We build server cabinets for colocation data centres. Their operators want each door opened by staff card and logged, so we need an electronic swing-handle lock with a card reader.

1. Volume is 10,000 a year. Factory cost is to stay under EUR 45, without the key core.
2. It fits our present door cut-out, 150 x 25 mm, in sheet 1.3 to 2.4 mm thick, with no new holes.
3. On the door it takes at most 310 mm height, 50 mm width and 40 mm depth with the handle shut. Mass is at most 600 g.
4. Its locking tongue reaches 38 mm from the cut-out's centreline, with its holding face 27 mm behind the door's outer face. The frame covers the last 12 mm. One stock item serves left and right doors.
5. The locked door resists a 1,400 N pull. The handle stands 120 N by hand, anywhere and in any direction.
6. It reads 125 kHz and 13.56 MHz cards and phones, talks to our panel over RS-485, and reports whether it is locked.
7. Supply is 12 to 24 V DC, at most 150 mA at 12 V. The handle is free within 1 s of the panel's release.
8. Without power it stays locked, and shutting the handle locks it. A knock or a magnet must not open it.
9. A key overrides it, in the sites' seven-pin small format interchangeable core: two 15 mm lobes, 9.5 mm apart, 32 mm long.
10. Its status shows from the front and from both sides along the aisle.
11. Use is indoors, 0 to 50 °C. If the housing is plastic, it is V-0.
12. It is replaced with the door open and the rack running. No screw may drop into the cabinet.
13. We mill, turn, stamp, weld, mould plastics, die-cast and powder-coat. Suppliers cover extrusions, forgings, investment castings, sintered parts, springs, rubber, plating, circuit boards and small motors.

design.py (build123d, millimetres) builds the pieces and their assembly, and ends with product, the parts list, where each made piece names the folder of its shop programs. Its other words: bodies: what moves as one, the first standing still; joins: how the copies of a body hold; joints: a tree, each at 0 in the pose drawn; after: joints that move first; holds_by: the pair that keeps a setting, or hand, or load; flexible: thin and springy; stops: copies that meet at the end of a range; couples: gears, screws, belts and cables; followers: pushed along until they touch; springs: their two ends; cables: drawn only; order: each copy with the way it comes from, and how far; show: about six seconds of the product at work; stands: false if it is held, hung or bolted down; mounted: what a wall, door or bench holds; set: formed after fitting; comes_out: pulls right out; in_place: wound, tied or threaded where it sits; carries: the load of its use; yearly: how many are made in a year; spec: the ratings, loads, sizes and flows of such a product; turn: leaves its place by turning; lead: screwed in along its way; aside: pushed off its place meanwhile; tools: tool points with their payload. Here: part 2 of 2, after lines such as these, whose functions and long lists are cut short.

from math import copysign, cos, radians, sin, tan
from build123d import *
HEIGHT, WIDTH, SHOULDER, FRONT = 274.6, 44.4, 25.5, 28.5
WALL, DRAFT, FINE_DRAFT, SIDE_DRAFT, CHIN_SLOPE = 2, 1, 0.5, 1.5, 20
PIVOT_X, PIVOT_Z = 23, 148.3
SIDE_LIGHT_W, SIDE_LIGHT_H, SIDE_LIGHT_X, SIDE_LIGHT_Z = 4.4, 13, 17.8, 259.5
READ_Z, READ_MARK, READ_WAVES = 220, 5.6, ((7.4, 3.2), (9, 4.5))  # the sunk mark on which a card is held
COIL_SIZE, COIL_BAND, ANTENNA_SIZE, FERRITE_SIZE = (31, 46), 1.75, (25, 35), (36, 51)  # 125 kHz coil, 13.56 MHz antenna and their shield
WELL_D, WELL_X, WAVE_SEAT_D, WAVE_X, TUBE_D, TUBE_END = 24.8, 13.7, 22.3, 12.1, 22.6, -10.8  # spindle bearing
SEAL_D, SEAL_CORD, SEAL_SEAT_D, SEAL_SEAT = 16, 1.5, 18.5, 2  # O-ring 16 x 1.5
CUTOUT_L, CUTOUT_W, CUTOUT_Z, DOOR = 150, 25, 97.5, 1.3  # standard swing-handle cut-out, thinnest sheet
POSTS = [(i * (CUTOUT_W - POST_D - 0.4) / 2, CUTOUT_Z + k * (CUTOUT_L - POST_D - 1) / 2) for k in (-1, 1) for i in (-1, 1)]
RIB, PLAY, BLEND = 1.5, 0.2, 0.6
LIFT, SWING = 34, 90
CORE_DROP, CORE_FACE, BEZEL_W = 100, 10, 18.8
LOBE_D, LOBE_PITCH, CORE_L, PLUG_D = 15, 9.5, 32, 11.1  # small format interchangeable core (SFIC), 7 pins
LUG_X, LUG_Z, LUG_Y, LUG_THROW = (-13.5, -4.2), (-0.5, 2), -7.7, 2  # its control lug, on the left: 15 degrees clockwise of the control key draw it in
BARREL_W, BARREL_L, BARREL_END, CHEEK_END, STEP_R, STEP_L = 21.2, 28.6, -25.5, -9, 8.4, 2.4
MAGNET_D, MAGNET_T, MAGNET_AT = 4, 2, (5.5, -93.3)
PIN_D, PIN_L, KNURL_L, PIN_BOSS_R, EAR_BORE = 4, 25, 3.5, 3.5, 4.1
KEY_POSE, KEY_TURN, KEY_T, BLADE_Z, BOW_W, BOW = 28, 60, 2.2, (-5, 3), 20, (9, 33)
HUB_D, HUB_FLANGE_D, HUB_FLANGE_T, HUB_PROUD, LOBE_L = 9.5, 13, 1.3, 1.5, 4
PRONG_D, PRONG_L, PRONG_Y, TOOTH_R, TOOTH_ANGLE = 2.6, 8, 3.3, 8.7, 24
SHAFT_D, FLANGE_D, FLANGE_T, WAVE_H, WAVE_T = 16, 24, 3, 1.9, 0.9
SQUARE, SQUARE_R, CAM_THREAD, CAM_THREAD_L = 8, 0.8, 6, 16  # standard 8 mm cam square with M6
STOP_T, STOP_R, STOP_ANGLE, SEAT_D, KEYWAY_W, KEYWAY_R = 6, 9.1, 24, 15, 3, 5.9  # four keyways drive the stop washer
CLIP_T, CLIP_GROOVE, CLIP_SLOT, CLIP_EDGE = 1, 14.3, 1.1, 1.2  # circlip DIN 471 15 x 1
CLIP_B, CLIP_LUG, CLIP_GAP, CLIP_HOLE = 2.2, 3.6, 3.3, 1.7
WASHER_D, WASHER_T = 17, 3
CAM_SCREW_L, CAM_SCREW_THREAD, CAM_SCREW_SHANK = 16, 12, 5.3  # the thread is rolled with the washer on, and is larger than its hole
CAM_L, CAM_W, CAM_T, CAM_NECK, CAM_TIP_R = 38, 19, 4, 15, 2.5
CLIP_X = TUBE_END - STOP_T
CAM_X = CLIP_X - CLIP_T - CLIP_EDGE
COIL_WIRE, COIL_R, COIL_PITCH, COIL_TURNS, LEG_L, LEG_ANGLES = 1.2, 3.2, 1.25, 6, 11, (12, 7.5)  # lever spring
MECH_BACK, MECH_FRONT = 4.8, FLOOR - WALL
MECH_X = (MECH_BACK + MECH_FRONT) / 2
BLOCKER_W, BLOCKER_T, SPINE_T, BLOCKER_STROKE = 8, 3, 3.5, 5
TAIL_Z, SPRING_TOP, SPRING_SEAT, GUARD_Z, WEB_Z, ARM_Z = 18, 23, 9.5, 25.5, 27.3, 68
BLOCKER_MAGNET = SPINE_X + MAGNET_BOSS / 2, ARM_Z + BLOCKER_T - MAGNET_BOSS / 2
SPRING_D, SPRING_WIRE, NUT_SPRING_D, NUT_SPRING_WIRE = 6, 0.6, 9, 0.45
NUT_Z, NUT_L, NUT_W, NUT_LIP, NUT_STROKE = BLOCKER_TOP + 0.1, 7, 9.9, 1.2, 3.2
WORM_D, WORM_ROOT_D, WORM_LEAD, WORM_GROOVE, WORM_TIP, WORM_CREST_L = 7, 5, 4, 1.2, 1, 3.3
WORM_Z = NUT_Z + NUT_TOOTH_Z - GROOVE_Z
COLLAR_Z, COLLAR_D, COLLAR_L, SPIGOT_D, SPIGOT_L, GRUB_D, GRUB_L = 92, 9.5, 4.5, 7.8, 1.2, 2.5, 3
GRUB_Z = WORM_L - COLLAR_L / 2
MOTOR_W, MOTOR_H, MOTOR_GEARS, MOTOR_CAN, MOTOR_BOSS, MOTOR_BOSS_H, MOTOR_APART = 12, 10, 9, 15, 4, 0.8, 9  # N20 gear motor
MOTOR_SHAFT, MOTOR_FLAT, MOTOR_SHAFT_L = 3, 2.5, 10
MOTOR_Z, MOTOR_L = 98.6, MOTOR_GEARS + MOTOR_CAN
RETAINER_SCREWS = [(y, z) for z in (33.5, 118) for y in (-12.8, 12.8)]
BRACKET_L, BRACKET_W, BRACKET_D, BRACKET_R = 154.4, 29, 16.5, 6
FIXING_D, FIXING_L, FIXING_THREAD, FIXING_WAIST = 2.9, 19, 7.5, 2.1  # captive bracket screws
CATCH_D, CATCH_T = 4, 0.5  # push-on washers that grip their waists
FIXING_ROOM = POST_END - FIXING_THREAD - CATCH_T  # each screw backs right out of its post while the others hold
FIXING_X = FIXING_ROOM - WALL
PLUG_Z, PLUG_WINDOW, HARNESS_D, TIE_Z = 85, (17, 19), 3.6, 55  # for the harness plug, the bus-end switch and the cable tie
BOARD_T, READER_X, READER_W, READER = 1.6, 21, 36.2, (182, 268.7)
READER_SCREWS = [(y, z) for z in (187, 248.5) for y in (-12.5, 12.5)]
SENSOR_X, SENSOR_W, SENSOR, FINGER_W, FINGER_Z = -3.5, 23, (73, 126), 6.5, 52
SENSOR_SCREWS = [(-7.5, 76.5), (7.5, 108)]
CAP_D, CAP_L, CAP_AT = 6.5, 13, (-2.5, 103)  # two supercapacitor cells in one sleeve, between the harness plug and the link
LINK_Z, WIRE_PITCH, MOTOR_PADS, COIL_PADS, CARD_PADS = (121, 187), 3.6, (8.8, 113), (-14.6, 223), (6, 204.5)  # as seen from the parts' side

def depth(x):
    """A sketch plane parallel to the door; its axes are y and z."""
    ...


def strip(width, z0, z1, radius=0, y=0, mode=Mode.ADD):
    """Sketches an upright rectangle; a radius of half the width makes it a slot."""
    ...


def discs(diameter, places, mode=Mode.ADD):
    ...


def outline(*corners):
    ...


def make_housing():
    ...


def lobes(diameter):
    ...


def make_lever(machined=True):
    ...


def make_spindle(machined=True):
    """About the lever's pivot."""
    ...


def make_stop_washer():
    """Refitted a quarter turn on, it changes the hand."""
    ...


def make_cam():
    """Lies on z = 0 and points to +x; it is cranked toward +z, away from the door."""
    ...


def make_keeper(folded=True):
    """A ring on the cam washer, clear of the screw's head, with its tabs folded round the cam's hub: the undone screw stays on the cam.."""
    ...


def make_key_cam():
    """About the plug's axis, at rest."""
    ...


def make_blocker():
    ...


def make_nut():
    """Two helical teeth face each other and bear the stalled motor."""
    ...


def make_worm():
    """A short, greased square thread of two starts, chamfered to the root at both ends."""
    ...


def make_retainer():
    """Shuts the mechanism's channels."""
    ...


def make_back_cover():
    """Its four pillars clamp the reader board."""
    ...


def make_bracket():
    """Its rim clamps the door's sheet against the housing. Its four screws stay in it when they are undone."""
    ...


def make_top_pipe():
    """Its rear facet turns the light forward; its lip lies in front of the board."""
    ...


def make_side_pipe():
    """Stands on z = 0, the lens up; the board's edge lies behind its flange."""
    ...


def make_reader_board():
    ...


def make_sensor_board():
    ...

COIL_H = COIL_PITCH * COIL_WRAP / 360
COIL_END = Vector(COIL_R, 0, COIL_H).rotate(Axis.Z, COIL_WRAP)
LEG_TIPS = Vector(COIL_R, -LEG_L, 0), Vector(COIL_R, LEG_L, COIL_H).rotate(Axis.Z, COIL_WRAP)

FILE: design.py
def make_lever_spring():
    """A torsion spring about z."""
    with BuildPart() as spring:
        with BuildLine() as path:
            Line(LEG_TIPS[0], (COIL_R, 0, 0))
            Helix(COIL_PITCH, COIL_H, COIL_R)
            Line(COIL_END, LEG_TIPS[1])
        with BuildSketch(Plane(LEG_TIPS[0], z_dir=(0, 1, 0))):
            Circle(COIL_WIRE / 2)
        sweep(path=path.wire(), is_frenet=True, transition=Transition.TRANSFORMED)
    return spring.part


def ring(outer, inner, length):
    with BuildPart() as tube:
        with BuildSketch():
            Circle(outer / 2)
            if inner:
                Circle(inner / 2, mode=Mode.SUBTRACT)
        extrude(amount=length)
    return tube.part


def make_blocker_spring():
    return ring(SPRING_D, SPRING_D - 2 * SPRING_WIRE, SPRING_TOP - SPRING_SEAT)

def make_nut_spring():
    return ring(NUT_SPRING_D, NUT_SPRING_D - 2 * NUT_SPRING_WIRE, COLLAR_Z - NUT_Z - NUT_L)


# Bought parts
def make_core_body():
    """About the middle of its face."""
    with BuildPart() as body:
        with BuildSketch(depth(0)):
            lobes(LOBE_D)
        extrude(amount=-CORE_L)
        for diameter, length in ((PLUG_D + 0.1, CORE_L), (LOBE_D + 0.1, 2)):
            with BuildSketch(depth(0)):
                discs(diameter, [(0, -LOBE_PITCH / 2)])
            extrude(amount=-length, mode=Mode.SUBTRACT)
        add(make_control_lug(LUG_THROW), mode=Mode.SUBTRACT)
    return body.part


def make_control_lug(room=0):
    with BuildPart() as lug:
        with BuildSketch(depth(LUG_X[0] - CORE_FACE)):
            strip(LUG_THROW + room, *LUG_Z, y=LUG_Y + (LUG_THROW + room) / 2)
            strip(1 + room, LUG_Z[1] - 1, LUG_Z[1] + 2, y=LUG_Y + LUG_THROW + (1 + room) / 2)  # its sleeve, inside the body
        extrude(amount=LUG_X[1] - LUG_X[0])
    return lug.part


def make_core_plug():
    with BuildPart() as plug:
        for diameter, length in ((PLUG_D, CORE_L), (LOBE_D, 1.95)):
            with BuildSketch(depth(0)):
                Circle(diameter / 2)
            extrude(amount=-length)
        with BuildSketch(depth(0)):
            strip(KEY_T + 0.1, BLADE_Z[0] - 0.05, BLADE_Z[1] + 0.05)
        extrude(amount=2 - CORE_L, mode=Mode.SUBTRACT)
        with Locations((2.6, 0, 0)):
            Sphere(3.5, mode=Mode.SUBTRACT)  # dimple that leads the key in
        with BuildSketch(depth(-CORE_L)):
            discs(PRONG_D + 0.1, [(-PRONG_Y, 0), (PRONG_Y, 0)])
        extrude(amount=PRONG_L + 2, mode=Mode.SUBTRACT)
    return plug.part


def make_key():
    low, high = BLADE_Z
    cuts = [point for k, cut in enumerate((1, 2.2, 0.6, 1.6, 2.6, 1.3, 1.9)) for point in ((-3 - 3.8 * k, high - cut / 3), (-4.4 - 3.8 * k, high - cut), (-5.4 - 3.8 * k, high - cut))]
    with BuildPart() as key:
        with BuildSketch(Plane.XZ):
            outline((2 - CORE_L, low), (BOW[0], low), (BOW[0], high + 1), (0.2, high + 1), (0.2, high), *cuts, (2 - CORE_L, low + 3))
            strip(BOW[1] - BOW[0], 1 - BOW_W / 2, 1 + BOW_W / 2, 3, y=sum(BOW) / 2)
            discs(6, [(BOW[1] - 6, 1)], Mode.SUBTRACT)
        extrude(amount=KEY_T / 2, both=True)
        with BuildSketch(depth(BOW[0] - 1)):
            strip(1, low + 1.5, low + 3, y=-KEY_T / 2)
            strip(1, low + 4, low + 5.2, y=KEY_T / 2)
        extrude(amount=-CORE_L - BOW[0], mode=Mode.SUBTRACT)
    return key.part

def make_motor_motor():
    end = -MOTOR_GEARS - MOTOR_CAN
    top = Align.CENTER, Align.CENTER, Align.MAX
    with BuildPart() as motor:
        Box(MOTOR_W, MOTOR_H, 1.5, align=top)  # front plate
        with Locations((0, 0, -MOTOR_GEARS + 1)):
            Box(MOTOR_W, MOTOR_H, 1, align=top)
        with Locations((MOTOR_W / 2 - 1.1, 1.1 - MOTOR_H / 2, -0.5), (1.1 - MOTOR_W / 2, MOTOR_H / 2 - 1.1, -0.5)):
            Cylinder(1, MOTOR_GEARS - 1, align=top)  # posts between the plates
        with Locations((-1.8, -1.8, 0.8 - MOTOR_GEARS)):
            Cylinder(2.9, 3.2, align=(Align.CENTER, Align.CENTER, Align.MIN))  # a middle gear
        Cylinder(MOTOR_BOSS / 2, MOTOR_BOSS_H, align=(Align.CENTER, Align.CENTER, Align.MIN))
        Cylinder(MOTOR_SHAFT / 2 + 0.03, 4, mode=Mode.SUBTRACT)
        with Locations((-MOTOR_APART / 2, 0, 0), (MOTOR_APART / 2, 0, 0)):
            Cylinder(0.8, 4, mode=Mode.SUBTRACT)
        with BuildSketch(Plane.XY.offset(-MOTOR_GEARS)):
            Circle(MOTOR_W / 2)
            Rectangle(MOTOR_W + 1, MOTOR_H, mode=Mode.INTERSECT)
        extrude(amount=-MOTOR_CAN)
        with Locations((0, 0, end)):
            Cylinder(2.5, 1, align=top)  # rear bearing
        with Locations((-4, 0, end), (4, 0, end)):
            Box(0.4, 1.8, 3, align=top)  # terminals
    return motor.part


def make_motor_shaft():
    with BuildPart() as shaft:
        with Locations((0, 0, -4.5)):
            Cylinder(MOTOR_SHAFT / 2, MOTOR_SHAFT_L + 4.5, align=(Align.CENTER, Align.CENTER, Align.MIN))
        with Locations((0, MOTOR_FLAT - MOTOR_SHAFT / 2, MOTOR_BOSS_H + 0.2)):
            Box(MOTOR_SHAFT, MOTOR_SHAFT, MOTOR_SHAFT_L, align=(Align.CENTER, Align.MIN, Align.MIN), mode=Mode.SUBTRACT)
        with BuildSketch(Plane.XY.offset(-4.5)):
            Circle(3.3)
            with PolarLocations(3.5, 22):
                Rectangle(0.9, 0.5)  # teeth of the last gear
        extrude(amount=2.8)
    return shaft.part


def screw(d, length, head_d, head_h):
    """A pan head with a cross recess."""
    with BuildPart() as part:
        add(ring(head_d, 0, head_h))
        fillet(part.edges().group_by(Axis.Z)[-1], head_h / 2)
        add(Pos(0, 0, -length) * ring(d, 0, length))
        chamfer(part.edges().group_by(Axis.Z)[0], d / 8)
        with Locations((0, 0, head_h)), PolarLocations(0, 2, angular_range=180):
            Box(d, d / 5, head_h, mode=Mode.SUBTRACT)
    return part.part


def make_bracket_screw():
    with BuildPart() as part:
        add(screw(FIXING_D, FIXING_L, 5.5, 2.4))
        add(Pos(0, 0, FIXING_THREAD - FIXING_L) * ring(FIXING_D, FIXING_WAIST, FIXING_L - FIXING_THREAD), mode=Mode.SUBTRACT)
    return part.part


def make_cam_screw():
    with BuildPart() as part:
        add(ring(10, 0, CAM_THREAD))
        for diameter, length in ((CAM_SCREW_SHANK, CAM_SCREW_L), (CAM_THREAD, CAM_SCREW_THREAD)):
            add(Pos(0, 0, -CAM_SCREW_L) * ring(diameter, 0, length))
        chamfer([part.edges().sort_by(Axis.Z)[k] for k in (0, -1)], 0.55)
        with BuildSketch(Plane.XY.offset(CAM_THREAD)):
            RegularPolygon(2.5, 6, major_radius=False)
        extrude(amount=-3.3, mode=Mode.SUBTRACT)
    return part.part


def make_set_screw():
    with BuildPart() as part:
        Cylinder(GRUB_D / 2, GRUB_L, align=(Align.CENTER, Align.CENTER, Align.MAX))
        chamfer(part.edges().group_by(Axis.Z)[0], 0.3)
        with BuildSketch():
            RegularPolygon(0.65, 6, major_radius=False)
        extrude(amount=-1.2, mode=Mode.SUBTRACT)
    return part.part


def make_hinge_pin():
    with BuildPart() as pin:
        add(ring(PIN_D - 0.03, 0, PIN_L))
        add(ring(PIN_D + 0.08, 0, KNURL_L))  # the knurl, as it has bitten into the lever's cheek
        chamfer([pin.edges().sort_by(Axis.Z)[k] for k in (0, -1)], 0.5)
    return pin.part


def make_circlip():
    inner = CLIP_GROOVE / 2
    with BuildPart() as clip:
        with BuildSketch():
            discs(CLIP_GROOVE + 1.6 * CLIP_B, [(0, 0.2 * CLIP_B)])  # it thins toward its lugs
            strip(3 * CLIP_GAP, -inner - CLIP_LUG, 0)
            Circle(inner + CLIP_LUG, mode=Mode.INTERSECT)
            Circle(inner, mode=Mode.SUBTRACT)
            strip(CLIP_GAP, -SEAT_D, 0, mode=Mode.SUBTRACT)
            discs(CLIP_HOLE, [(side * CLIP_GAP, -inner - CLIP_LUG / 3) for side in (-1, 1)], Mode.SUBTRACT)
        extrude(amount=CLIP_T)
    return clip.part


def make_wave_washer():
    wave = (WAVE_H - WAVE_T) / 2
    rims = [Edge.make_spline([(r * cos(radians(a)), r * sin(radians(a)), wave + wave * cos(radians(3 * a))) for a in range(0, 360, 10)], periodic=True) for r in (8.4, 10.8)]
    with BuildPart() as washer:
        extrude(Face.make_surface_from_curves(*rims), amount=WAVE_T, dir=(0, 0, 1))
    return washer.part


def make_cable_tie():
    """About the bracket's back, which it straps the harness to."""
    with BuildPart() as tie:
        with BuildSketch(), Locations(((WALL - HARNESS_D) / 2, 0)):
            RectangleRounded(WALL + HARNESS_D + 2, HARNESS_D + 2.6, 1)
            Rectangle(WALL + HARNESS_D, HARNESS_D + 0.6, mode=Mode.SUBTRACT)
        extrude(amount=1.25, both=True)
        with Locations((-HARNESS_D - 0.5, HARNESS_D / 2 + 2.6, 0)):
            Box(5, 3.6, 4.7)  # head
    return tie.part


def make_coil():
    with BuildPart() as coil:
        with BuildSketch():
            RectangleRounded(*COIL_SIZE, 5)
            RectangleRounded(*(size - 2 * COIL_BAND for size in COIL_SIZE), 5 - COIL_BAND, mode=Mode.SUBTRACT)
        extrude(amount=2)
    return coil.part


def make_antenna():
    with BuildPart() as antenna:
        with BuildSketch():
            RectangleRounded(*ANTENNA_SIZE, 2)
        extrude(amount=0.5)
    return antenna.part


def make_supercapacitor():
    """Two cells side by side, laid flat on z = 0; their leads are left out."""
    with BuildPart() as capacitor:
        with BuildSketch(Plane.XZ), Locations((0, CAP_D / 2)):
            SlotOverall(2 * CAP_D, CAP_D)
        extrude(amount=CAP_L / 2, both=True)
    return capacitor.part


def make_ferrite():
    """Keeps the coil's field out of the reader board's copper; the antennas' leads pass its two slots."""
    with BuildPart() as sheet:
        with BuildSketch():
            RectangleRounded(*FERRITE_SIZE, 2)
            for (x, z), turn in ((COIL_PADS, 90), (CARD_PADS, 0)):
                with Locations((x, z - READ_Z)):
                    SlotCenterToCenter(WIRE_PITCH, 2.4, rotation=turn, mode=Mode.SUBTRACT)
        extrude(amount=0.5)
    return sheet.part


def rearward(x, y=0, z=0):
    """Places a piece with its z toward the door's inside and its y up."""
    return Plane((x, y, z), (0, -1, 0), (-1, 0, 0)).location


PIVOT = Pos(PIVOT_X, 0, PIVOT_Z)
LEVER = PIVOT * Rot(0, -LIFT, 0)
CORE = LEVER * Pos(CORE_FACE, 0, -CORE_DROP)
PLUG = CORE * Pos(0, 0, -LOBE_PITCH / 2) * Rot(-KEY_POSE, 0, 0)
MOTOR = Pos(MECH_X, 0, MOTOR_Z) * Rot(180, 0, 0)
COIL = PIVOT * Rot(90, 0, 0) * Rot(0, 0, 180 - LEG_ANGLES[0]) * Rot(180, 0, 0) * Pos(0, 0, -COIL_H / 2)

if __name__ == "__main__":
    side_pipe, magnet, small_screw, bracket_screw = make_side_pipe(), ring(MAGNET_D, 0, MAGNET_T), screw(2.2, 8, 4.2, 1.8), make_bracket_screw()
    assembly = Compound(children=[
        Location() * make_housing(),  # Housing-1
        Location() * make_top_pipe(),  # Top light pipe-1
        *[Pos(SIDE_LIGHT_X, side * (READER_W / 2 + 0.1), SIDE_LIGHT_Z) * Rot(-90 * side, 0, 0) * side_pipe for side in (-1, 1)],  # Side light pipe
        rearward(FRONT - WALL, 0, READ_Z) * make_coil(),  # Antenna coil-1
        rearward(FRONT - WALL, 0, READ_Z) * make_antenna(),  # Card antenna-1
        rearward(READER_X) * make_reader_board(),  # Reader board-1
        rearward(READER_X + 0.5, 0, READ_Z) * make_ferrite(),  # Ferrite sheet-1
        Location() * make_back_cover(),  # Back cover-1
        *[rearward(READER_X - BOARD_T - RIB, y, z) * small_screw for y, z in READER_SCREWS],  # Cover screw
        PIVOT * make_spindle(),  # Spindle-1
        rearward(WAVE_X + WAVE_H, 0, PIVOT_Z) * make_wave_washer(),  # Wave washer-1
        rearward(WAVE_X - SEAL_SEAT + SEAL_CORD / 2, 0, PIVOT_Z) * Torus((SEAL_D + SEAL_CORD) / 2, SEAL_CORD / 2),  # O-ring-1
        rearward(TUBE_END, 0, PIVOT_Z) * make_stop_washer(),  # Stop washer-1
        rearward(CLIP_X, 0, PIVOT_Z) * make_circlip(),  # Circlip-1
        rearward(CAM_X, 0, PIVOT_Z) * make_cam(),  # Cam-1
        rearward(CAM_X, 0, PIVOT_Z) * make_keeper(),  # Screw keeper-1
        rearward(CAM_X - CAM_T, 0, PIVOT_Z) * ring(WASHER_D, CAM_SCREW_SHANK + PLAY, WASHER_T),  # Cam washer-1
        rearward(CAM_X - CAM_T - WASHER_T, 0, PIVOT_Z) * make_cam_screw(),  # Cam screw, thread lock-1
        LEVER * make_lever(),  # Lever-1
        COIL * make_lever_spring(),  # Lever spring-1
        LEVER * Pos(0, PIN_L / 2, 0) * Rot(90, 0, 0) * make_hinge_pin(),  # Hinge pin-1
        LEVER * rearward(BARREL_END + MAGNET_T, *MAGNET_AT) * magnet,  # Magnet-1
        CORE * make_core_body(),  # Core body-1
        CORE * make_control_lug(),  # Control lug-1
        PLUG * make_core_plug(),  # Core plug-1
        PLUG * make_key(),  # Key-1
        PLUG * Pos(-CORE_L, 0, 0) * make_key_cam(),  # Key cam-1
        PLUG * rearward(BARREL_END - CORE_FACE - 0.15) * ring(14.6, HUB_D - 0.2, 0.25),  # Retaining ring-1
        Location() * make_blocker(),  # Blocker-1
        Pos(BLOCKER_MAGNET[0], BLOCKER_W / 2, BLOCKER_MAGNET[1]) * Rot(90, 0, 0) * magnet,  # Magnet-2
        Pos(MECH_X, 0, SPRING_SEAT) * make_blocker_spring(),  # Blocker spring-1
        MOTOR * make_motor_motor(),  # Motor-1
        MOTOR * make_motor_shaft(),  # Motor shaft-1
        Pos(MECH_X, 0, WORM_Z) * make_worm(),  # Worm-1
        Pos(MECH_X, MOTOR_SHAFT / 2 - MOTOR_FLAT - GRUB_L, WORM_Z + GRUB_Z) * Rot(90, 0, 0) * make_set_screw(),  # Set screw, thread lock-1
        Pos(MECH_X, 0, NUT_Z) * make_nut(),  # Drive nut-1
        Pos(MECH_X, 0, NUT_Z + NUT_L) * make_nut_spring(),  # Nut spring-1
        Location() * make_retainer(),  # Retainer-1
        *[rearward(MECH_BACK - WALL, y, z) * small_screw for y, z in RETAINER_SCREWS],  # Retainer screw
        rearward(SENSOR_X) * make_sensor_board(),  # Sensor board-1
        rearward(SENSOR_X - BOARD_T, *CAP_AT) * make_supercapacitor(),  # Supercapacitor-1
        *[rearward(SENSOR_X - BOARD_T, y, z) * small_screw for y, z in SENSOR_SCREWS],  # Board screw
        Location() * make_bracket(),  # Bracket-1
        *[rearward(FIXING_X, y, z) * bracket_screw for y, z in POSTS],  # Bracket screw
        *[rearward(FIXING_ROOM + CATCH_T, y, z) * ring(CATCH_D, FIXING_WAIST - 0.1, CATCH_T) for y, z in POSTS],  # Retaining washer
        Pos(-BRACKET_D, 0, TIE_Z) * make_cable_tie(),  # Cable tie-1
    ])


def spot(place, x=0, y=0, z=0):
    return list((place * Pos(x, y, z)).position)


def copies(name, count):
    return [f"{name}-{k + 1}" for k in range(count)]


def made(folder, material, finish):
    return {"folder": folder, "material": material, "finish": finish}


def tip_thread(d, pitch, length, threaded):
    return [{"male": True, "d": d, "pitch": pitch, "from": [0, 0, threaded - length], "to": [0, 0, -length]}]


def lead(finish, *way):
    return {"d": 0.8, "finish": finish, "through": [["frame", *stop] for stop in way]}


OUT, BEHIND, UP, DOWN = [1, 0, 0], [-1, 0, 0], [0, 0, 1], [0, 0, -1]
LEVER_OUT, LEVER_BEHIND = spot(Rot(0, -LIFT, 0), 1), spot(Rot(0, -LIFT, 0), -1)
NYLON, BLACK, CORE_UNIT, MOTOR_UNIT = "PA6-GF30 V0", "#38383c plastic", "SFIC interchangeable lock core, 7 pins", "micro metal gear motor N20, 6 V, 100 rpm"
SCREW_UNIT = "SEMS socket cap screw M6 x 16, class 10.9, with captive hardened washer 5.5 x 17 x 3"
MOTOR_TURN = 360 * NUT_STROKE / WORM_LEAD
SENSOR_TOP, READER_TOP, TIE_X = SENSOR_X - BOARD_T, READER_X - BOARD_T, -BRACKET_D - HARNESS_D / 2

product = {
    "name": "Electronic swing-handle lock for server cabinets",
    "yearly": 10000,
    "pieces": {
        "Housing": made("housing", NYLON, BLACK),
        "Back cover": made("back_cover", NYLON, BLACK),
        "Retainer": made("retainer", NYLON, BLACK),
        "Bracket": made("bracket", NYLON, BLACK),
        "Top light pipe": made("top_pipe", "PC", "#1fd040 plastic"),
        "Side light pipe": made("side_pipe", "PC", "#1fd040 plastic"),
        "Lever": made("lever", "zinc", "#38383c paint"),
        "Spindle": made("spindle", "zinc", "zinc"),
        "Key cam": made("key_cam", "zinc", "zinc"),
        "Stop washer": made("stop_washer", "sintered steel", "blackened steel"),
        "Cam": made("cam", "steel C45", "zinc steel"),
        "Screw keeper": made("keeper", "stainless steel 304", "stainless steel") | {"set": True},
        "Blocker": made("blocker", "aluminium A380", "#38383c paint"),
        "Worm": made("worm", "brass C360", "brass") | {"threads": [{"male": False, "d": GRUB_D, "pitch": 0.45, "from": [0, -COLLAR_D / 2, GRUB_Z], "to": [0, -MOTOR_SHAFT / 2, GRUB_Z]}]},
        "Drive nut": made("drive_nut", "acetal (POM)", "white plastic"),
        "Lever spring": made("lever_spring", "spring steel", "blackened steel") | {"flexible": True},
        "Blocker spring": made("blocker_spring", "stainless steel 304", "stainless steel"),
        "Nut spring": made("nut_spring", "stainless steel 304", "stainless steel"),
        "Reader board": made("reader_board", "FR4", "green"),
        "Sensor board": made("sensor_board", "FR4", "black"),
        "Core body": {"bought": CORE_UNIT, "material": "brass", "finish": "satin chrome", "grams": 32},
        "Control lug": {"bought": CORE_UNIT, "material": "brass", "finish": "brass"},
        "Core plug": {"bought": CORE_UNIT, "material": "brass", "finish": "satin chrome", "grams": 17},
        "Key": {"bought": "cut key for an SFIC core", "material": "nickel silver", "finish": "nickel", "grams": 11},
        "Motor": {"bought": MOTOR_UNIT, "material": "steel", "finish": "zinc steel", "grams": 8.5},
        "Motor shaft": {"bought": MOTOR_UNIT, "material": "steel", "finish": "steel", "grams": 1.5},
        "Antenna coil": {"bought": "self-bonded air coil for 125 kHz readers, 31 x 46, 400 uH", "material": "copper", "finish": "copper", "grams": 3},
        "Card antenna": {"bought": "self-adhesive 13.56 MHz antenna on ferrite sheet, 25 x 35", "material": "ferrite", "finish": "black plastic", "grams": 1},
        "Ferrite sheet": {"bought": "self-adhesive ferrite shielding sheet 0.5, permeability 200, die-cut 36 x 51", "material": "ferrite", "finish": "black plastic", "grams": 4},
        "Supercapacitor": {"bought": "supercapacitor 5 V, 0.5 F: two cells 2.7 V, 1 F, 6.3 x 12, in series in one sleeve", "material": "aluminium", "finish": "black plastic", "grams": 1.5},
        "Hinge pin": {"bought": "solid hinge pin 4 x 25, knurled at one end", "material": "steel C45", "finish": "zinc steel", "grams": 2.4},
        "Circlip": {"bought": "shaft circlip DIN 471 15 x 1, groove 14.3 x 1.1", "material": "spring steel", "finish": "blackened spring steel", "grams": 0.7},
        "Wave washer": {"bought": "nested wave spring washer, three turns of 0.3, for a 22 mm bore and a 16 mm shaft, 100 N at 1.9", "material": "spring steel", "finish": "bright steel", "grams": 1, "flexible": True},
        "Retaining ring": {"bought": "push-on retaining ring for a 3/8 in shaft, 14.6 x 0.25", "material": "spring steel", "finish": "blackened steel", "grams": 0.2, "flexible": True},
        "Cable tie": {"bought": "cable tie 2.5 x 100, nylon, 80 N", "material": "pa66", "finish": "black plastic", "grams": 0.3, "flexible": True},
        "O-ring": {"bought": "ORING 16x1.5", "material": "rubber NBR"},
        "Magnet": {"bought": "MAGNET 4x2"},
        "Set screw, thread lock": {"bought": "ISO4026 M2.5x3"},
        "Cam washer": {"bought": SCREW_UNIT, "material": "steel C45", "finish": "blackened steel", "grams": 4.8},
        "Cam screw, thread lock": {"bought": SCREW_UNIT, "material": "steel", "finish": "blackened steel", "grams": 6, "threads": tip_thread(CAM_THREAD, 1, CAM_SCREW_L, CAM_SCREW_THREAD)},
        "Bracket screw": {"bought": "captive pan-head tapping screw 2.9 x 19, thread 7.5 long, waist 2.1", "material": "steel", "finish": "zinc steel", "grams": 0.9,
                          "threads": tip_thread(FIXING_D, -1.1, FIXING_L, FIXING_THREAD)},
        "Retaining washer": {"bought": "push-on nylon retaining washer for screws, 2 x 4 x 0.5", "material": "pa66", "finish": "white plastic", "grams": 0.01, "flexible": True},
        **{name: {"bought": "TAPPING 2.2x8"} for name in ("Cover screw", "Retainer screw", "Board screw")}},
    "bodies": {
        "frame": ["Housing-1"],
        "spindle": ["Spindle-1", "Stop washer-1", "Circlip-1", "Cam-1", "Screw keeper-1", "Cam washer-1", "Cam screw, thread lock-1", "Lever spring-1"],
        "lever": ["Lever-1", "Hinge pin-1", "Magnet-1", "Core body-1", "Control lug-1"],
        "plug": ["Core plug-1", "Key cam-1", "Retaining ring-1"],
        "key": ["Key-1"],
        "blocker": ["Blocker-1", "Magnet-2"],
        "worm": ["Motor shaft-1", "Worm-1", "Set screw, thread lock-1"],
        "nut": ["Drive nut-1"]},
    "joins": [["Hinge pin-1", "Lever-1", "press"], ["Magnet-1", "Lever-1", "glue"], ["Magnet-2", "Blocker-1", "glue"], ["Retaining ring-1", "Key cam-1", "clamp"], ["Circlip-1", "Spindle-1", "snap"],
              ["Ferrite sheet-1", "Reader board-1", "glue"], ["Supercapacitor-1", "Sensor board-1", "glue"], ["Antenna coil-1", "Housing-1", "glue"], ["Card antenna-1", "Housing-1", "glue"], ["Cable tie-1", "Bracket-1", "tie"],
              ["Screw keeper-1", "Cam-1", "stake"], *[[washer, fixing, "clamp"] for washer, fixing in zip(copies("Retaining washer", 4), copies("Bracket screw", 4))]],

    "joints": [
        # The other hand turns the same 90 degrees the other way, with stop washer and cam refitted
        {"name": "turn", "type": "hinge", "on": "frame", "moves": "spindle", "at": spot(PIVOT), "axis": BEHIND, "range": [0, SWING], "holds_by": ["Wave washer-1", "Spindle-1"]},
        {"name": "lift", "type": "hinge", "on": "spindle", "moves": "lever", "at": spot(PIVOT), "axis": [0, -1, 0], "range": [-LIFT, 0]},
        # The key also turns with the lever out; a control key draws in the lug and pulls the whole core out
        {"name": "key turn", "type": "hinge", "on": "lever", "moves": "plug", "at": spot(PLUG), "axis": LEVER_BEHIND, "range": [-KEY_POSE, KEY_TURN - KEY_POSE], "holds_by": "hand", "after": {"lift": -LIFT}},
        {"name": "key pull", "type": "slide", "on": "plug", "moves": "key", "at": spot(PLUG), "axis": LEVER_OUT, "range": [0, CORE_L], "comes_out": True, "holds_by": "hand", "after": {"key turn": -KEY_POSE}},
        # The blocker's sensor stops the motor at both ends of these ranges. Should it overrun, the nut leaves the thread 2.7 above or 4.6 below, and idles there
        {"name": "motor", "type": "hinge", "on": "frame", "moves": "worm", "at": spot(MOTOR), "axis": UP, "range": [0, MOTOR_TURN]},
        {"name": "nut", "type": "slide", "on": "frame", "moves": "nut", "at": [MECH_X, 0, NUT_Z], "axis": DOWN, "range": [0, NUT_STROKE]},
        {"name": "blocker", "type": "slide", "on": "frame", "moves": "blocker", "at": [MECH_X, 0, SPRING_TOP], "axis": DOWN, "range": [0, BLOCKER_STROKE]}],

    "stops": [{"joint": "turn", "at": at, "between": ["Stop washer-1", "Housing-1"]} for at in (0, SWING)]
    + [{"joint": "lift", "at": 0, "between": ["Lever-1", "Spindle-1"]}, {"joint": "lift", "at": -LIFT, "between": ["Lever-1", "Housing-1"]}]
    + [{"joint": "key turn", "at": at - KEY_POSE, "between": ["Key cam-1", "Lever-1"]} for at in (0, KEY_TURN)]
    + [{"joint": "blocker", "at": 0, "between": ["Blocker-1", "Housing-1"]}, {"joint": "blocker", "at": BLOCKER_STROKE, "between": ["Blocker-1", "Retainer-1"]}],
    "couples": [{"follows": "nut", "drive": "motor", "ratio": WORM_LEAD / 360, "starts": 2, "between": ["Drive nut-1", "Worm-1"]}],
    "followers": [{"joint": "blocker", "between": ["Blocker-1", "Drive nut-1", "Lever-1", "Key cam-1"], "toward": -1}],
    "springs": [{"copy": "Blocker spring-1", "from": ["frame", [MECH_X, 0, SPRING_SEAT]], "to": ["blocker", [MECH_X, 0, SPRING_TOP]]},
                {"copy": "Nut spring-1", "from": ["nut", [MECH_X, 0, NUT_Z + NUT_L]], "to": ["worm", [MECH_X, 0, COLLAR_Z]]},
                {"copy": "Lever spring-1", "from": ["spindle", spot(COIL, *LEG_TIPS[0])], "to": ["lever", spot(COIL, *LEG_TIPS[1])]}],
    "order": [
        {"put": ["Housing-1"]},
        {"put": ["Antenna coil-1", "Card antenna-1"], "from": BEHIND, "travel": 50},
        {"put": ["Top light pipe-1"], "path": [[-12, 0, 0], [0, 0, -1], [-20, 0, 0]]},
        *[{"put": [f"Side light pipe-{k}"], "path": [[0, -5 * side, 0], [-30, 0, 0]]} for k, side in ((1, -1), (2, 1))],
        {"group": "reader", "steps": [{"put": ["Reader board-1"]}, {"put": ["Ferrite sheet-1"], "from": OUT, "travel": 10}]},
        *[{"put": put, "from": BEHIND, "travel": 50} for put in (["@reader"], ["Back cover-1"], copies("Cover screw", 4))],
        {"group": "lever", "steps": [{"put": ["Lever-1"]}, {"put": ["Key cam-1"], "from": LEVER_OUT, "travel": 45},
                                     {"put": ["Retaining ring-1", "Magnet-1"], "from": LEVER_BEHIND, "travel": 10}]},
        {"group": "keyed lever", "steps": [{"put": ["Core body-1", "Core plug-1", "Control lug-1"]},
                                           {"put": ["@lever"], "from": LEVER_BEHIND, "travel": 40, "aside": {"Control lug-1": [0, LUG_THROW, 0]}}]},
        {"group": "handle", "steps": [{"put": ["Spindle-1"]}, {"put": ["Lever spring-1"], "from": OUT, "travel": 20}, {"put": ["@keyed lever"], "from": LEVER_OUT, "travel": 30},
                                      {"put": ["Hinge pin-1"], "from": [0, 1, 0], "travel": 30}]},
        *[{"put": put, "from": OUT, "travel": 60} for put in (["O-ring-1"], ["Wave washer-1"], ["@handle"])],
        {"group": "drive", "steps": [{"put": ["Motor-1", "Motor shaft-1"]}, {"put": ["Worm-1"], "from": DOWN, "travel": 15}, {"put": ["Set screw, thread lock-1"], "from": [0, -1, 0], "travel": 8},
                                     {"put": ["Nut spring-1"], "from": DOWN, "travel": 20}, {"put": ["Drive nut-1"], "from": DOWN, "travel": 8, "lead": WORM_LEAD, "at": spot(MOTOR)}]},
        {"group": "blocker", "steps": [{"put": ["Blocker-1"]}, {"put": ["Magnet-2"], "from": [0, 1, 0], "travel": 10}, {"put": ["Blocker spring-1"], "from": DOWN, "travel": 20}]},
        {"group": "sensor", "steps": [{"put": ["Sensor board-1"]}, {"put": ["Supercapacitor-1"], "from": BEHIND, "travel": 10}]},
        {"group": "bracket", "steps": [{"put": ["Bracket-1"]}, {"put": ["Cable tie-1"], "in_place": "tied"}, {"put": copies("Bracket screw", 4), "from": BEHIND, "travel": 25},
                                       {"put": copies("Retaining washer", 4), "from": OUT, "travel": 20}]},
        {"group": "cam", "steps": [{"put": ["Cam-1"]}, *[{"put": put, "from": BEHIND, "travel": 20} for put in (["Cam screw, thread lock-1", "Cam washer-1"], ["Screw keeper-1"])]]},
        # The door's sheet, 1.3 to 2.4 thick, comes before the bracket and lifts it 0.5 to 1.6 off its posts
        *[{"put": put, "from": BEHIND, "travel": 50} for put in (["Stop washer-1"], ["Circlip-1"], ["@drive"], ["@blocker"], ["Retainer-1"], copies("Retainer screw", 4), ["@sensor"],
                                                                 copies("Board screw", 2), ["@bracket"], ["@cam"])],
        {"put": ["Key-1"], "from": LEVER_OUT, "travel": 40}],
    "show": [{"move": {"key turn": -KEY_POSE}, "seconds": 0.4}, {"move": {"lift": -LIFT}, "seconds": 1}, {"light": True, "seconds": 0.5}, {"move": {"motor": MOTOR_TURN}, "seconds": 0.8, "steady": True},
             {"move": {"lift": 0}, "seconds": 0.6}, {"move": {"turn": SWING}, "seconds": 1.2}, {"move": {"motor": 0}, "seconds": 0.5, "steady": True}, {"move": {"turn": 0}, "seconds": 1}],
    "cables": [
        # The six-core harness runs on to the access panel and the door contact; plugs and the slack of the antennas' leads are left out
        {"d": HARNESS_D, "finish": "black rubber", "through": [["frame", *stop] for stop in (
            ([SENSOR_TOP - 4, 0, PLUG_Z], BEHIND), ([-16, 0, PLUG_Z], BEHIND), ([-27, 7, 73], DOWN), ([TIE_X, 0, TIE_Z + 2], DOWN), ([TIE_X, 0, TIE_Z - 2], DOWN), ([TIE_X - 2, 16, 38], [0, 1, 0]), ([TIE_X - 2, 45, 38], [0, 1, 0]))]},
        *[lead("grey plastic", ([READER_TOP - 2, k, LINK_Z[1] + 1.3], BEHIND), ([6 + 0.7 * k, 0.7 * k - 2, 176], DOWN), *[([2.5 + 0.4 * k, 16.4 + 0.7 * k, PIVOT_Z + rise], DOWN) for rise in (3, -3)],
               ([-3, 6 - 0.7 * k, 131.5 - 0.7 * k], BEHIND), ([-11.3, -k, 126], DOWN), ([SENSOR_TOP - 2, -k, LINK_Z[0] - 1.3], OUT)) for k in range(-4, 5)],
        *[wire for side, colour in ((-1, "red plastic"), (1, "black plastic")) for wire in (
            lead(colour, ([MECH_X + 4 * side, 0, MOTOR_Z + MOTOR_L + 2.5], UP), ([4, 1.3 * side - MOTOR_PADS[0], 128], BEHIND), ([-1, 1.3 * side - MOTOR_PADS[0], 121], DOWN),
                 ([SENSOR_X, -MOTOR_PADS[0], MOTOR_PADS[1] + side * WIRE_PITCH / 2], BEHIND)),
            lead(colour, *[([x, -COIL_PADS[0], COIL_PADS[1] + side * WIRE_PITCH / 2], BEHIND) for x in (FRONT - WALL - 2, READER_X)]),
            lead(colour, *[([x, side * WIRE_PITCH / 2 - CARD_PADS[0], CARD_PADS[1]], BEHIND) for x in (FRONT - WALL - 0.5, READER_X)]))]],
    "carries": [{"on": ["Cam-1"], "newtons": 1560, "way": BEHIND}],
    "spec": {"volts": 12, "watts": 1.6, "celsius": [0, 50], "grams": 527,
             # The supply is 12 to 24 V
             "mates": [["Housing-1", f"door cut-out {CUTOUT_L} x {CUTOUT_W}"], ["Lever-1", "SFIC core"], ["Sensor board-1", "JST PH 6"]],
             "swap": {"pull": OUT, "grip": "Lever-1", "release": "lift", "tools": True, "undo": ["Cam screw, thread lock-1", *copies("Bracket screw", 4)]},
             "work": [{"drive": "motor", "by": "motor", "out": "blocker", "travel": 3.1, "rated": 30}, {"drive": "key turn", "by": "finger", "out": "blocker", "travel": 3.3}],
             "loads": [{"joint": "turn", "newton_metres": 14}, {"joint": "lift", "newtons": 150}]},
    "stands": False, "mounted": ["Housing-1"],
}
